**Background**

Science teachers, museum shops and gift buyers want a small Stirling engine that runs on the heat of a mug of hot water, with no flame. It stands on the mug, is started with a flick of its flywheel, and drives nothing. It shows that a modest temperature difference can do work.

**Goals**

- Run at 100 to 400 rpm on a mug of just-boiled water in a 20 °C room.
- Let onlookers see the parts inside at work.
- Leave the user nothing to oil or adjust.
- Let the user take out the piston for cleaning without tools.
- Sell for about 30 euros, which allows 8 euros for parts and assembly.

**Constraints**

- Volume: 20,000 a year.
- It must sit on mugs with rims of 75 to 90 mm outside diameter.
- It ships assembled, in a carton with 110 x 110 x 130 mm of inside space.
- Mass: 160 g at most, to stay in its postage band.
- Its underside meets steam and reaches 90 °C.
- With the base held, it must bear a sideways push of 20 N at the top of its frame, and 20 N on the crank from a careless finger.
- The maker is a general manufacturer of gifts and instruments. It has wire forming, injection moulding, milling, sheet-metal work, turning, die cutting, laser cutting, cold heading, grinding, plating and anodising, and an assembly room with jigs. The lathes are shared and have no extraction for abrasive dust. Suppliers provide bearings, springs, fasteners, glass, magnets, electronics, castings, tube and adhesives.

The designer's answer:

## How little force there is

The engine has a wide, flat air chamber with a hot floor and a cool lid. A loose displacer moves the air between them, and a small piston takes the work.

If the mean air temperature swings by 3 K either way, the pressure swings by 3/300 x 100 kPa = 1 kPa. On a 10 mm bore that is 0.001 MPa x 78.5 mm² = 0.08 N. With a 10 mm stroke, the most a turn can give is 2 kPa x 0.785 cm³ = 1.6 mJ. Friction and leakage therefore decide the layout.

Careless hands push far harder than the engine does. The two 20 N loads size the post, the axle and the crank.

## Choices that set the layout

| Question | Taken | Alternative | Why it loses |
|---|---|---|---|
| What moves the displacer? | A magnet in it and one in the piston | Second crank, with a rod through the lid | Adds a gland that rubs and leaks, and more parts against the 8 euro limit |
| What is the cylinder wall? | Glass liner | Bore moulded in the cover | 0.6° of draft over 30 mm widens it by 0.63 mm; the piston needs 0.03 |
| What carries the wheel? | One post, fixed axle, overhung crank | Two posts and a cranked shaft | A bent shaft and two holes to align, for 0.08 N |
| What is the hot plate? | Aluminium | Steel of the same size | The plate alone weighs 19.6 cm³ x 7.85 = 154 g |
| What is the piston? | Phenolic laminate | Graphite | Slides better and doesn't swell, but its dust also conducts, which endangers the shared lathes' electrics |

The magnets must face each other, so the cylinder stands at the centre. The post stands 24 mm behind it, and the flywheel turns between them.

## Lifting a displacer with no linkage

The displacer is an 86 mm disc of open-cell sponge, 5 mm thick, with a nylon cup for its magnet. The sponge weighs 28.8 cm³ x 0.03 g/cm³ = 0.86 g. With cup and magnet the set weighs 1.3 g, or 0.013 N. It travels 5 mm and sweeps 37 times the piston's volume.

The magnets are 6 x 1 mm discs. Their pulls are estimates, still to be tested:

- Piston and displacer down: gap 9.7 mm, pull 0.023 N, so the displacer rises.
- Piston down, displacer up: gap 4.7 mm, pull 0.16 N, so it stays up.
- Both up: gap 14.7 mm, pull 0.006 N, so it falls by its own weight.

Gravity returns it, so there is no spring. The plate and cover are non-magnetic, and the rod is too light to matter. Ribs under the lid stop the sponge 0.7 mm below the liner's foot, so air still reaches the cylinder.

## A piston that seals without oil

The piston is 9.97 mm across in a 10 mm bore and 12 mm long. It stays inside the 30 mm liner, 1.5 mm from its foot at the bottom of the stroke and 6.5 mm from its top end at the other. I expect turning to give 0.030 to 0.054 mm of clearance, so pistons are graded to liners.

The stroke changes the roughly 78 cm³ of air by 1%, or about 1 kPa, half of the heat's own 2 kPa from peak to peak. A 12 mm bore would ask for 1.4 kPa.

The rod is 42.5 mm long on a 5 mm crank, so it leans only 6.8° and hardly presses the piston sideways. Its lower eye turns on a pin in a small yoke, glued inside the piston's cup. The piston's skirt therefore has no hole.

## The wheel, its axle and a careless finger

The wheel is 88 mm across. Its rim alone weighs 4.3 g and stores ½ x 7.45e-6 kg·m² x (20.9 rad/s)² = 1.6 mJ at 200 rpm. Lifting the 1.4 g of piston and rod takes 0.14 mJ, so I leave out a counterweight.

A 20 N push on the crank pin's tip acts 22.1 mm in front of the axle's seat in the post:

- **Axle, 2.99 mm:** 442 Nmm / 2.62 mm³ = 168 MPa, below the 205 MPa yield of soft 304. A 2 mm axle would see 560 MPa.
- **Crank pin, 1.5 mm and grooved:** 20 N x 4 mm / 0.31 mm³ = 260 MPa, which drawn free-cutting steel bears.
- **ABS pad under the pin:** 20 N x 10.1 mm / 6 mm³ = 34 MPa at its root, where it overhangs the boss's rounded edge, against about 40. That margin is thin, and the sum leaves out the sharp corner at the root. Before release the root needs a radius, and the boss more width under the pad.

The axle stands still, and two miniature bearings turn on it inside the hub.

## A clear post that mustn't crack

Chamber, cylinder sleeve and post are one clear moulding, which saves joints and shows the works. The post is hollow with a 2.1 mm wall, and a 5.6 mm solid bridge holds the axle. At 20 N on its top, the wall at its foot sees 20 x 61.5 / 194 = 6.3 MPa. The lid bends under it, though, and I estimate a local peak of 29 MPa. A 1 mm radius at the foot keeps it there; warm acrylic bears about 50.

## Joining a hot plate to a plastic rim

Over a 70 K rise, an acrylic rim as hot as the plate would outgrow it by 50 mm x 70 K x 47e-6 = 0.16 mm. A rigid glue line would be strained hard. A 1 mm foam tape shears by 16% and seals as it sticks. A lip inside the tape keeps the displacer off the adhesive.

## Materials and processes at 20,000 a year

| Piece | Material | Process | What it asks of the shape |
|---|---|---|---|
| Hot plate | Aluminium 5052-H32 | Blanked, tumbled, anodised black | Plain disc, stock thickness |
| Seal | Clear acrylic foam tape | Die cut | Flat ring |
| Cover | Clear acrylic, heat-resistant grade | Moulded; spacer socket and axle hole cut in one jig | 0.6° draft, coring from below |
| Displacer | Open-cell foam | Die cut | Stock sheet, one hole |
| Magnet cup | PA6, for the plate's heat | Moulded | Straight pull |
| Piston | Phenolic laminate | Turned | Outside finished in one holding |
| Yoke | ABS | Moulded, cross drilled | Flats for gate and drill |
| Rod | Stainless 304 spring wire | Wire bender | Wound eyes |
| Flywheel | ABS | Moulded, bearing seat bored | Drafted windows, round corners |
| Axle | Stainless 304 | Cold headed, ground | Small head, one shank diameter |
| Spacer | Stainless 304 | Cut from tube, tumbled | One section |
| Keeper, axle cap | Silicone | Cut from tube | Bores smaller than their pins |

Bought: the glass liner, two MR83ZZ bearings, two N35SH magnets, a 1.5 x 6 dowel pin and a 1.5 x 8 half-length grooved pin.

## Order of assembly

1. Stand the liner in the upturned cover and fill the well round its foot with flexible epoxy. Push in the spacer and stick on the seal.
2. Glue the magnet into its cup and the sponge onto the cup's flange. Lay this on the plate and press the cover down.
3. Pin the rod into the yoke. Glue the yoke and the second magnet into a graded piston, with the magnets set to attract.
4. Press the crank pin into the wheel and bond in the bearings. Hang the rod on the pin and push on the keeper.
5. Lower the wheel between post and sleeve, easing the piston into the liner.
6. Slide the axle through bearings and spacer into the post. Wick clear UV adhesive in from behind and cure it through the post. Fit the cap.

## Check against the brief

- **Speed, 100 to 400 rpm:** to be tested. I estimate 180 to 280 with assumed friction.
- **Visible working:** met, through the clear cover and glass liner.
- **Nothing to oil or adjust:** met. The piston runs dry; bearings and pins are lubricated at assembly.
- **Piston out without tools:** met. The keeper pulls off, the rod slips off its pin and the piston lifts out. The chamber's bonds aren't disturbed.
- **Cost:** not costed. Parts and assembly must be priced against the 8 euros before release. Magnet drive, the one-piece cover and the single post serve it.
- **Volume:** the processes suit 20,000 a year; grading pistons is the slow step.
- **Mugs:** met. The underside is flat over 99.2 mm, and the widest rim is 90.
- **Carton:** met, at 100 x 100 x 116 mm in a space of 110 x 110 x 130.
- **Mass:** met, at about 130 g of the 160 allowed (plate 53, cover 55, the rest about 22).
- **90 °C and steam:** to be tested on the tape bond and the cover's rim.
- **20 N on the post:** to be tested; the estimate is 29 MPa.
- **20 N on the crank:** to be tested. Pin and axle pass by calculation; the pad is near its limit and must change as above, and bearings and bonds aren't proved.

Weak spots I accept or must settle:

- **Piston material.** Growth of 0.3% in damp air closes the piston's clearance. No engine ships with laminate until it passes a damp-heat test. If it binds, we buy the same piston in graphite, for which a supplier has yet to be found. Laminate dust wants extraction too, so the lathe that turns it must first be given some.
- **Magnet margin.** With hot magnets and every tolerance at its worst, the lift falls to an estimated 1.04 times the displacer's weight. That is too little to trust to an estimate: the pulls must be measured, and the magnet seated higher in its cup if they fall short.
- **Post.** Its hollow opens into the chamber and adds about 5% of idle air.
- **Wheel.** The axle is bonded, so the wheel can't be replaced.

design.py (build123d, millimetres) builds the pieces and their assembly, and ends with product, the parts list, where each made piece names the folder of its shop programs. Its other words: bodies: what moves as one, the first standing still; joins: how the copies of a body hold; joints: a tree, each at 0 in the pose drawn; holds_by: the pair that keeps a setting, or hand, or load; stops: copies that meet at the end of a range; loops: pins that close a linkage; order: each copy with the way it comes from, and how far; show: about six seconds of the product at work; gas: the working gas of a hot-air engine; yearly: how many are made in a year; spec: the ratings, loads, sizes and flows of such a product.

FILE: design.py
"""Low-temperature Stirling engine: a magnet in the piston lifts and drops the free displacer once a turn."""
from math import radians, tan

from build123d import *


DRAFT = 0.6  # degrees, on the deep moulded walls
SLOPE = tan(radians(DRAFT))
EDGE_R, ROOT_R, BREAK = 0.4, 0.8, 0.2
GLUE_GAP = 0.2  # on the diameter

# Hot plate and seal
BASE_D = 100
PLATE_T = 2.5  # its flat underside covers mug rims of 75 to 90
SEAL_T = 1  # clear double-sided acrylic foam tape, which gives as the plate and the cover warm

# Cover: chamber, cylinder sleeve and post in one moulding; heights of sleeve and post from its lid
COVER_H = 14
CHAMBER_D = 90
LID_T = 3.2
FENCE_W, FENCE_H = 1, 0.8  # a lip under the rim, which centres the seal and keeps the displacer off its tacky edge
SEAL_BORE = CHAMBER_D + 2 * FENCE_W + 0.4
RING_D, RING_W = 85.5, 0.6
RAYS, RAY_END, RAY_W = 12, 13.3, 1
RAY_H, STAND_OFF = 0.4, 1  # their height over the lid, and under it, where they keep the cylinder's mouth open
SLEEVE_D, SLEEVE_H = 14.5, 27.5
LINER_PLAY, LINER_SEAT_L = 0.1, 3  # a parallel seat under the lip centres the liner, which goes in dry
WELL_D, WELL_H = 16, 3  # a cone round the liner's foot, filled afterwards with flexible epoxy
LIP_D, LIP_T = 11, 1  # the liner's stop at the sleeve's mouth
POST_Y, POST_H = -24, 61.5
POST_D = 12.4  # at its top; it widens downward by the draft
POST_WALL = 2  # the post is hollow below its bridge
FOOT_R = 1  # at the post's foot, where a sharp corner would crack
BRIDGE_T = 5.6  # the solid length that holds the axle, kept thin against sink
DIMPLE_D, DIMPLE_FLOOR_D = 10.4, 8  # the recess in the post's top
AXLE_H = 54.5  # above the lid
AXLE_HOLE = 3.02  # reamed for a slip fit; clear UV-curing adhesive is wicked in from the cap's side
SOCKET_L = 1.5  # a counterbore, which carries the spacer and gives it a flat seat

# Cylinder and piston
BORE, LINER_D, LINER_L = 10, 12, 30  # precision-bore glass tube
PISTON_D, PISTON_L = BORE - 0.03, 12  # runs dry and seals by its fit, graded to its liner
CUP_D, CUP_DEPTH = 7, 7.5
# The yoke is glued on the cup's floor. Its slot centres the rod's lower eye, and the cup's wall shuts its pin in.
YOKE_H, YOKE_FLOOR, YOKE_FLATS = 6.5, 2.5, 6  # the flats take the gate and the drill
WRIST_H = 9  # piston pin above the piston's underside
PIN_D, WRIST_PIN_L, CRANK_PIN_L = 1.5, 6, 8  # ISO 8734 and ISO 8741 carbon steel pins, on which stainless wire doesn't gall
GROOVES, GROOVE_W = 3, 0.25  # on half of the crank pin; their lips rise to 1.6 and bite into the pad, and aren't drawn

# Displacer: open-cell sponge of 30 kg/m3, loose in the chamber. Air passes round and through it; a closed-cell
# foam would cling to the plate. It weighs 0.013 N. The magnets pull 0.023 N with it and the piston down, so it
# lifts, 0.16 N once it is up, and 0.006 N with both up, so it drops.
DISPLACER_D, DISPLACER_T = 86, 5  # its thickness
MAGNET_D, MAGNET_T = 6, 1  # N35SH discs, a grade that bears the plate's heat; unlike poles facing
MAGNET_HOLE = MAGNET_D + GLUE_GAP
# Magnet cup: the magnet pulls against its roof, and its flange carries the sponge from below and lands on the plate
FLANGE_D, STEM_D, CUP_WALL = 16, 8, 0.8
POCKET_H = 3.3  # the magnet's seat above the flange's underside, which sets the timing

# Flywheel
WHEEL_D, WHEEL_T = 88, 3
RIM_W, HUB_D = 5.3, 22
SPOKES, SPOKE_ANGLE = 5, 72  # the first spoke's place in the wheel
HOLLOW_R = 29  # a spoke's hollow edge, an arc through the wheel's centre
BACK_R, BACK_OFFSET, BACK_LEAD = 31, 26.5, 58  # its round back: radius, and its centre's distance and angle
CORNER_RS = (2, 6, 2.5, 3)  # a window's tip, shoulder and two hub corners
BOSS_D, HUB_L = 14, 7.5
HUB_HOLE = 6  # clears the axle's head and the inner rings
CRANK_R = 5  # half the stroke
PAD_W, PAD_D = 6, 3.6  # the crank pin's oblong pad
PIN_HOLE, PIN_DEPTH = PIN_D - 0.02, 4  # the crank pin is pressed in to the hole's floor

# Axle and bearings
BEARING_BORE, BEARING_D, BEARING_W = 3, 8, 3  # MR83ZZ miniature bearing, lightly oiled: grease would drag too much
BEARINGS = 2
SEAT_D = BEARING_D + 0.03  # bored; the outer rings are bonded, as a press fit would relax in warm ABS
INNER_RING_D, SHIELD_BORE, SHIELD_D = 4.3, 4.4, 7  # the shields are drawn as part of the outer ring
AXLE_D, AXLE_L, AXLE_TIP = BEARING_BORE - 0.01, 28.5, 0.4
HEAD_D, HEAD_T = 4.2, 1
SPACER_D, SPACER_BORE, SPACER_L = 4, 3.2, 4.5  # the inner rings lie between it and the axle's head
CAP_D, CAP_BORE, CAP_L, CAP_PROUD = 6, 2.6, 3, 0.5  # its bore is drawn free; it stretches over the axle's tail

# Connecting rod
WIRE_D = 0.5  # spring-temper stainless wire; both eyes get a trace of PTFE grease
ROD_L = 42.5  # between the eyes
EYE_R = 1.05  # on the wire's centre line; wound on a mandrel, with 0.1 of play on the pins
COILS, COIL_PITCH = 3, 0.55  # the eyes are close wound, to hold the rod square
EYE_PLAY = 0.15  # each side of an eye
EYE_ROOM = COILS * COIL_PITCH + WIRE_D + 2 * EYE_PLAY  # in the yoke's slot, and between pad and keeper
KEEPER_D, KEEPER_BORE, KEEPER_L = 2.4, 1.2, 1.5  # its bore is drawn free; it stretches over the crank pin

# Places, with the crank at bottom dead centre and the displacer lifted; the rod's eyes are centred on the bore
RIM_Z = PLATE_T + SEAL_T
LID_Z = RIM_Z + COVER_H
AXLE_Z = LID_Z + AXLE_H
CRANK_Z = AXLE_Z - CRANK_R
WRIST_Z = CRANK_Z - ROD_L
PISTON_Z = WRIST_Z - WRIST_H
YOKE_Z = PISTON_Z + PISTON_L - CUP_DEPTH
LINER_Z = LID_Z + SLEEVE_H - LIP_T - LINER_L
DISPLACER_Z = LID_Z - LID_T - STAND_OFF - DISPLACER_T
FLANGE_Z = DISPLACER_Z - CUP_WALL
TRAVEL = FLANGE_Z - PLATE_T
SEAT_L = BEARINGS * BEARING_W
SPACER_Y = POST_Y + POST_D / 2 - SOCKET_L
WHEEL_Y = SPACER_Y + SPACER_L
PAD_Y, KEEPER_Y = -EYE_ROOM / 2, EYE_ROOM / 2
PAD_L = PAD_Y - WHEEL_Y - HUB_L
ROD_Y = -COILS * COIL_PITCH / 2
CAP_Y = WHEEL_Y + SEAT_L - AXLE_L - CAP_PROUD
ON_BASE = (Align.CENTER, Align.CENTER, Align.MIN)


def along_y(y, z):
    return Location((0, y, z), (-90, 0, 0))


def tube(outside, bore, length):
    with BuildPart() as part:
        with BuildSketch():
            Circle(outside / 2)
            Circle(bore / 2, mode=Mode.SUBTRACT)
        extrude(amount=length)
    return part.part


def drafted(top_d, height):
    """A round that widens downward from top_d by the draft, standing on z = 0."""
    with BuildPart() as part:
        Cone(top_d / 2 + height * SLOPE, top_d / 2, height, align=ON_BASE)
    return part.part


def make_hot_plate():
    with BuildPart() as plate:
        Cylinder(BASE_D / 2, PLATE_T, align=ON_BASE)
        fillet(plate.edges().sort_by(Axis.Z)[0], EDGE_R)  # the blanking die's roll
    return plate.part


def make_seal():
    return tube(BASE_D, SEAL_BORE, SEAL_T)


def make_cover(reamed=True):
    ceiling, lip_z, axle_z = COVER_H - LID_T, COVER_H + SLEEVE_H - LIP_T, COVER_H + AXLE_H
    with BuildPart() as cover:
        add(drafted(BASE_D - 2 * COVER_H * SLOPE, COVER_H))
        fillet(cover.edges().sort_by(Axis.Z)[-1], EDGE_R)
        add(drafted(CHAMBER_D - 2 * ceiling * SLOPE, ceiling), mode=Mode.SUBTRACT)
        fillet(cover.faces().filter_by(Plane.XY).sort_by(Axis.Z)[1].edges(), ROOT_R)
        for y, diameter, height in ((0, SLEEVE_D, SLEEVE_H), (POST_Y, POST_D, POST_H)):
            with Locations((0, y, COVER_H)):
                add(drafted(diameter, height))
        post_foot, sleeve_foot = cover.faces().filter_by(Plane.XY).sort_by(Axis.Z)[2].inner_wires().edges().sort_by(Axis.Y)
        fillet(post_foot, FOOT_R)
        fillet(sleeve_foot, EDGE_R)
        with BuildSketch():
            Circle(CHAMBER_D / 2 + FENCE_W)
            Circle(CHAMBER_D / 2, mode=Mode.SUBTRACT)
        extrude(amount=FENCE_H, dir=(0, 0, -1), taper=DRAFT)
        with Locations((0, 0, COVER_H)):
            Torus(RING_D / 2, RING_W / 2)
        with BuildSketch(Plane.XY.offset(ceiling - STAND_OFF)):
            with PolarLocations(RAY_END / 2, RAYS):
                Rectangle(RAY_END, RAY_W)
        extrude(amount=STAND_OFF + LID_T + RAY_H)
        with Locations((0, POST_Y, 0)):  # the post is cored from both ends
            add(drafted(POST_D - 2 * POST_WALL, axle_z - BRIDGE_T / 2), mode=Mode.SUBTRACT)
        with Locations((0, POST_Y, axle_z + BRIDGE_T / 2)):
            Cone(DIMPLE_FLOOR_D / 2, DIMPLE_D / 2, POST_H - AXLE_H - BRIDGE_T / 2, align=ON_BASE, mode=Mode.SUBTRACT)
        Cylinder((LINER_D + LINER_PLAY) / 2, lip_z, align=ON_BASE, mode=Mode.SUBTRACT)
        add(drafted(LINER_D + LINER_PLAY, lip_z - LINER_SEAT_L), mode=Mode.SUBTRACT)
        with Locations((0, 0, ceiling - STAND_OFF)):
            Cone(WELL_D / 2, LINER_D / 2, WELL_H, align=ON_BASE, mode=Mode.SUBTRACT)
        Cylinder(LIP_D / 2, COVER_H + SLEEVE_H, align=ON_BASE, mode=Mode.SUBTRACT)
        if reamed:
            with Locations((0, POST_Y, axle_z)):
                Cylinder(AXLE_HOLE / 2, 2 * POST_D, rotation=(90, 0, 0), mode=Mode.SUBTRACT)
            with Locations(along_y(SPACER_Y, axle_z)):
                Cylinder(SPACER_D / 2, SPACER_L, align=ON_BASE, mode=Mode.SUBTRACT)
    return cover.part


def make_liner():
    return tube(LINER_D, BORE, LINER_L)


def make_displacer():
    return tube(DISPLACER_D, STEM_D, DISPLACER_T)


def make_magnet_cup():
    with BuildPart() as cup:
        add(drafted(STEM_D, POCKET_H + CUP_WALL))
        fillet(cup.edges().sort_by(Axis.Z)[-1], EDGE_R)
        Cylinder(FLANGE_D / 2, CUP_WALL, align=ON_BASE)
        fillet(cup.edges(Select.NEW).sort_by(Axis.Z)[-1], BREAK)
        add(drafted(MAGNET_HOLE, POCKET_H), mode=Mode.SUBTRACT)
    return cup.part


def make_magnet():
    with BuildPart() as magnet:
        Cylinder(MAGNET_D / 2, MAGNET_T, align=ON_BASE)
        chamfer(magnet.edges().filter_by(GeomType.CIRCLE), 0.15 * MAGNET_T)
    return magnet.part


def make_piston():
    with BuildPart() as piston:
        Cylinder(PISTON_D / 2, PISTON_L, align=ON_BASE)
        chamfer(piston.edges().filter_by(GeomType.CIRCLE), BREAK)
        Cylinder(MAGNET_HOLE / 2, MAGNET_T, align=ON_BASE, mode=Mode.SUBTRACT)
        with Locations((0, 0, PISTON_L)):
            Hole(CUP_D / 2, CUP_DEPTH)
    return piston.part


def make_yoke(drilled=True):
    with BuildPart() as yoke:
        with BuildSketch():
            Circle((CUP_D - GLUE_GAP) / 2)
            Rectangle(CUP_D, YOKE_FLATS, mode=Mode.INTERSECT)
        extrude(amount=YOKE_H, taper=DRAFT)
        with BuildSketch(Plane.XY.offset(YOKE_FLOOR)):
            Rectangle(CUP_D, EYE_ROOM)
        extrude(amount=YOKE_H, taper=-DRAFT, mode=Mode.SUBTRACT)
        fillet(yoke.faces().filter_by(Plane.XY).sort_by(Axis.Z)[1].edges().filter_by(Axis.X), EDGE_R)
        if drilled:
            with Locations((0, 0, WRIST_Z - YOKE_Z)):
                Cylinder(PIN_D / 2, CUP_D, rotation=(90, 0, 0), mode=Mode.SUBTRACT)
    return yoke.part


def make_pin(length):
    with BuildPart() as pin:
        Cylinder(PIN_D / 2, length, align=ON_BASE)
        chamfer(pin.edges().filter_by(GeomType.CIRCLE), PIN_D / 10)
    return pin.part


def make_crank_pin():
    """The grooved half stands on z = 0."""
    with BuildPart() as pin:
        add(make_pin(CRANK_PIN_L))
        with PolarLocations(PIN_D / 2, GROOVES):
            Cone(GROOVE_W / 4, GROOVE_W / 2, CRANK_PIN_L / 2, align=ON_BASE, mode=Mode.SUBTRACT)
    return pin.part


def make_rod():
    """The eyes' centres lie at z = 0 and ROD_L. The shank runs along their -x side, and both wind toward +y."""
    with BuildPart() as rod:
        with BuildLine() as path:
            for z, lefthand in ((0, True), (ROD_L, False)):
                eye = Plane((0, 0, z), x_dir=(-1, 0, 0), z_dir=(0, 1, 0))
                add(eye * Edge.make_helix(COIL_PITCH, COILS * COIL_PITCH, EYE_R, lefthand=lefthand))
            Line((-EYE_R, 0, 0), (-EYE_R, 0, ROD_L))
        with BuildSketch(Plane(path.line @ 0, z_dir=path.line % 0)):
            Circle(WIRE_D / 2)
        sweep()
    return rod.part


def spoke_window():
    with BuildSketch() as window:
        Circle(WHEEL_D / 2 - RIM_W)
        Circle(HUB_D / 2, mode=Mode.SUBTRACT)
        with PolarLocations(HOLLOW_R, 1, -SPOKE_ANGLE):
            Circle(HOLLOW_R, mode=Mode.INTERSECT)
        with PolarLocations(BACK_OFFSET, 1, -SPOKE_ANGLE - BACK_LEAD):
            Circle(BACK_R, mode=Mode.SUBTRACT)
        for corner, radius in zip(window.vertices().sort_by(Axis.Y), CORNER_RS):
            fillet(window.vertices().sort_by_distance(corner)[0], radius)
    return window.sketch


def make_flywheel(bored=True):
    """The face toward the post lies on z = 0, and the crank on +y."""
    window = spoke_window()
    with BuildPart() as wheel:
        with BuildSketch():
            Circle(WHEEL_D / 2)
            with PolarLocations(0, SPOKES):
                add(window, mode=Mode.SUBTRACT)
        extrude(amount=WHEEL_T)
        draft(wheel.faces().filter_by(GeomType.CYLINDER), Plane.XY, DRAFT)
        add(drafted(BOSS_D, HUB_L))
        fillet(wheel.edges(Select.NEW).group_by(Axis.Z)[-1], ROOT_R)
        with BuildSketch(Plane.XY.offset(HUB_L)):
            with Locations((0, CRANK_R)):
                SlotOverall(PAD_W, PAD_D)
        extrude(amount=PAD_L, taper=DRAFT)
        with Locations((0, CRANK_R, HUB_L + PAD_L)):
            Hole(PIN_HOLE / 2, PIN_DEPTH)
        add(drafted(HUB_HOLE, HUB_L), mode=Mode.SUBTRACT)
        if bored:
            Cylinder(SEAT_D / 2, SEAT_L, align=ON_BASE, mode=Mode.SUBTRACT)
            chamfer(wheel.faces().sort_by(Axis.Z)[0].inner_wires().sort_by(SortBy.LENGTH)[0].edges(), BREAK)
    return wheel.part


def make_inner_ring():
    return tube(INNER_RING_D, BEARING_BORE, BEARING_W)


def make_outer_ring():
    with BuildPart() as ring:
        add(tube(BEARING_D, SHIELD_BORE, BEARING_W))
        chamfer(ring.edges().filter_by(GeomType.CIRCLE).group_by(SortBy.RADIUS)[-1], BREAK)
        with Locations((0, 0, 0), (0, 0, BEARING_W)):  # the shields lie below the faces
            Cylinder(SHIELD_D / 2, 2 * BREAK, mode=Mode.SUBTRACT)
    return ring.part


def make_axle():
    """The tail's end lies on z = 0."""
    with BuildPart() as axle:
        Cylinder(AXLE_D / 2, AXLE_L, align=ON_BASE)
        chamfer(axle.edges().sort_by(Axis.Z)[0], AXLE_TIP)
        with Locations((0, 0, AXLE_L)):
            Cylinder(HEAD_D / 2, HEAD_T, align=ON_BASE)
        fillet(axle.edges().sort_by(Axis.Z)[-1], EDGE_R)
    return axle.part


def make_spacer():
    return tube(SPACER_D, SPACER_BORE, SPACER_L)


def make_cap():
    return tube(CAP_D, CAP_BORE, CAP_L)


def make_keeper():
    return tube(KEEPER_D, KEEPER_BORE, KEEPER_L)


if __name__ == "__main__":
    magnet, inner_ring, outer_ring = make_magnet(), make_inner_ring(), make_outer_ring()
    seats = [along_y(WHEEL_Y + i * BEARING_W, AXLE_Z) for i in range(BEARINGS)]
    assembly = Compound(children=[
        Location((0, 0, 0)) * make_hot_plate(),  # Hot plate-1
        Location((0, 0, PLATE_T)) * make_seal(),  # Seal-1
        Location((0, 0, RIM_Z)) * make_cover(),  # Cover-1
        Location((0, 0, LINER_Z)) * make_liner(),  # Cylinder liner-1
        Location((0, 0, DISPLACER_Z)) * make_displacer(),  # Displacer-1
        Location((0, 0, FLANGE_Z)) * make_magnet_cup(),  # Magnet cup-1
        Location((0, 0, FLANGE_Z + POCKET_H - MAGNET_T)) * magnet,  # Magnet-1
        Location((0, 0, PISTON_Z)) * make_piston(),  # Piston-1
        Location((0, 0, PISTON_Z)) * magnet,  # Magnet-2
        Location((0, 0, YOKE_Z)) * make_yoke(),  # Piston yoke-1
        along_y(-WRIST_PIN_L / 2, WRIST_Z) * make_pin(WRIST_PIN_L),  # Piston pin-1
        Location((0, ROD_Y, WRIST_Z)) * make_rod(),  # Connecting rod-1
        along_y(WHEEL_Y, AXLE_Z) * make_flywheel(),  # Flywheel-1
        along_y(PAD_Y - PIN_DEPTH, CRANK_Z) * make_crank_pin(),  # Crank pin-1
        along_y(KEEPER_Y, CRANK_Z) * make_keeper(),  # Rod keeper-1
        *[seat * inner_ring for seat in seats],  # Bearing inner ring
        *[seat * outer_ring for seat in seats],  # Bearing outer ring
        along_y(SPACER_Y, AXLE_Z) * make_spacer(),  # Spacer-1
        along_y(WHEEL_Y + SEAT_L - AXLE_L, AXLE_Z) * make_axle(),  # Axle-1
        along_y(CAP_Y, AXLE_Z) * make_cap(),  # Axle cap-1
    ])

UP, DOWN, BACK, FRONT = [0, 0, 1], [0, 0, -1], [0, 1, 0], [0, -1, 0]
BEARING = {"bought": "ball bearing MR83ZZ 3x8x3, lightly oiled", "material": "bearing steel 100Cr6", "finish": "steel"}
TURNS, TURN_SECONDS = 4, 1.5
# Crank angle and displacer: it drops as the piston nears the top, and lifts as it nears the bottom
CYCLE = [(110, 0), (180, -TRAVEL), (310, -TRAVEL), (360, 0)]

product = {
    "name": "Low-temperature Stirling engine",
    "yearly": 20000,
    "pieces": {
        "Hot plate": {"folder": "hot_plate", "material": "aluminium 5052-H32", "finish": "#2b2b2b anodised"},
        "Seal": {"folder": "seal", "material": "foam", "finish": "clear"},
        "Cover": {"folder": "cover", "material": "acrylic", "finish": "clear"},
        "Cylinder liner": {"bought": f"precision-bore glass tube {LINER_D} x {BORE} x {LINER_L}", "material": "glass", "finish": "clear"},
        "Displacer": {"folder": "displacer", "material": "foam", "finish": "#55565a foam"},
        "Magnet cup": {"folder": "magnet_cup", "material": "PA6", "finish": "#2e2e30 plastic"},
        "Magnet": {"bought": f"MAGNET {MAGNET_D}x{MAGNET_T}"},
        "Piston": {"folder": "piston", "material": "phenolic laminate", "finish": "#262626 plastic"},
        "Piston yoke": {"folder": "yoke", "material": "ABS", "finish": "#2e2e30 plastic"},
        "Piston pin": {"bought": f"hardened dowel pin ISO 8734 {PIN_D}x{WRIST_PIN_L}", "material": "bearing steel 100Cr6", "finish": "steel"},
        "Connecting rod": {"folder": "rod", "material": "stainless steel 304", "finish": "stainless steel"},
        "Flywheel": {"folder": "flywheel", "material": "ABS", "finish": "#2e2e30 plastic"},
        "Crank pin": {"bought": f"half-length grooved pin ISO 8741 {PIN_D}x{CRANK_PIN_L}", "material": "free-cutting steel 11SMnPb30", "finish": "steel"},
        "Rod keeper": {"folder": "keeper", "material": "silicone", "finish": "#e4e4e8 plastic"},
        "Bearing inner ring": BEARING,
        "Bearing outer ring": BEARING,
        "Spacer": {"folder": "spacer", "material": "stainless steel 304", "finish": "stainless steel"},
        "Axle": {"folder": "axle", "material": "stainless steel 304", "finish": "stainless steel"},
        "Axle cap": {"folder": "cap", "material": "silicone", "finish": "#e4e4e8 plastic"},
    },
    "bodies": {
        "frame": ["Hot plate-1"],
        "wheel": ["Flywheel-1", "Bearing outer ring-1", "Bearing outer ring-2", "Crank pin-1", "Rod keeper-1"],
        "rod": ["Connecting rod-1"],
        "piston": ["Piston-1", "Piston yoke-1", "Piston pin-1", "Magnet-2"],
        "displacer": ["Displacer-1", "Magnet cup-1", "Magnet-1"],
    },
    "joins": [
        ["Seal-1", "Hot plate-1", "glue"],
        ["Cover-1", "Seal-1", "glue"],
        ["Cylinder liner-1", "Cover-1", "glue"],
        ["Magnet-1", "Magnet cup-1", "glue"],
        ["Magnet cup-1", "Displacer-1", "glue"],
        ["Magnet-2", "Piston-1", "glue"],
        ["Piston yoke-1", "Piston-1", "glue"],
        ["Bearing outer ring-1", "Flywheel-1", "glue"],
        ["Bearing outer ring-2", "Flywheel-1", "glue"],
        ["Crank pin-1", "Flywheel-1", "press"],
        ["Rod keeper-1", "Crank pin-1", "press"],
        ["Axle-1", "Cover-1", "glue"],
        ["Axle cap-1", "Axle-1", "press"],
    ],
    "joints": [
        {"name": "crank", "type": "hinge", "on": "frame", "moves": "wheel", "at": [0, WHEEL_Y + BEARING_W, AXLE_Z], "axis": BACK},
        {"name": "big end", "type": "hinge", "on": "wheel", "moves": "rod", "at": [0, ROD_Y, CRANK_Z], "axis": BACK},
        {"name": "stroke", "type": "slide", "on": "frame", "moves": "piston", "at": [0, 0, WRIST_Z], "axis": UP, "range": [0, 2 * CRANK_R]},
        {"name": "lift", "type": "slide", "on": "frame", "moves": "displacer", "at": [0, 0, DISPLACER_Z], "axis": UP, "range": [-TRAVEL, 0], "holds_by": "load"},
    ],
    "loops": [{"between": ["rod", "piston"], "at": [0, ROD_Y, WRIST_Z], "axis": BACK}],

    "stops": [
        {"joint": "lift", "at": 0, "between": ["Displacer-1", "Cover-1"]},
        {"joint": "lift", "at": -TRAVEL, "between": ["Magnet cup-1", "Hot plate-1"]},
    ],
    "gas": {"crank": "crank", "turns": 1, "seed": [0, 0, DISPLACER_Z + DISPLACER_T + STAND_OFF / 2],
            "box": [[-BASE_D / 2, -BASE_D / 2, 0], [BASE_D / 2, BASE_D / 2, AXLE_Z]],
            "hot_from": [0, 0, PLATE_T + TRAVEL], "hot_way": DOWN},
    "order": [
        {"put": ["Hot plate-1"]},
        {"group": "displacer", "steps": [
            {"put": ["Magnet cup-1"]},
            {"put": ["Magnet-1"], "from": DOWN, "travel": 10},
            {"put": ["Displacer-1"], "from": UP, "travel": 10}]},
        # The displacer is laid on the plate, and rises to its drawn place only when the piston goes in
        {"put": ["@displacer"], "from": UP, "travel": 20},
        {"group": "cover", "steps": [
            {"put": ["Cover-1"]},
            {"put": ["Cylinder liner-1"], "from": DOWN, "travel": 45},
            {"put": ["Spacer-1"], "from": BACK, "travel": 10},
            {"put": ["Seal-1"], "from": DOWN, "travel": 10}]},
        {"put": ["@cover"], "from": UP, "travel": 25},
        {"group": "piston", "steps": [
            {"put": ["Piston yoke-1"]},
            {"put": ["Connecting rod-1"], "from": UP, "travel": 10},
            {"put": ["Piston pin-1"], "from": BACK, "travel": 10},
            {"put": ["Piston-1"], "from": DOWN, "travel": 15},
            {"put": ["Magnet-2"], "from": DOWN, "travel": 10}]},
        {"group": "running gear", "steps": [
            {"put": ["Flywheel-1"]},
            {"put": ["Crank pin-1"], "from": BACK, "travel": 10},
            {"put": ["Bearing inner ring-2", "Bearing outer ring-2"], "from": FRONT, "travel": 12},
            {"put": ["Bearing inner ring-1", "Bearing outer ring-1"], "from": FRONT, "travel": 12},
            {"put": ["@piston"], "from": BACK, "travel": 10},
            {"put": ["Rod keeper-1"], "from": BACK, "travel": 10}]},
        {"put": ["@running gear"], "from": UP, "travel": 70},
        {"put": ["Axle-1"], "from": BACK, "travel": 45},
        {"put": ["Axle cap-1"], "from": FRONT, "travel": 10},
    ],
    "show": [{"move": {"crank": 360 * turn + angle, "lift": lift}, "seconds": TURN_SECONDS * (angle - before) / 360, "steady": True}
             for turn in range(TURNS) for (before, _), (angle, lift) in zip([(0, 0), *CYCLE], CYCLE)],
    "spec": {
        "size": [BASE_D, BASE_D, AXLE_Z + WHEEL_D / 2],
        "hot": {"Hot plate-1": 90},  # over a mug of just-boiled water
        "loads": [
            {"in": "Cover-1", "bar": 0.04},
            # A push on the post's top while the base is held; standing free, the engine slides away at about 1 N
            {"on": "Cover-1", "newtons": 20, "way": FRONT, "at": [0, POST_Y + POST_D / 2, LID_Z + POST_H]},
            {"on": "Crank pin-1", "newtons": 20, "way": DOWN},
        ],
    },
}
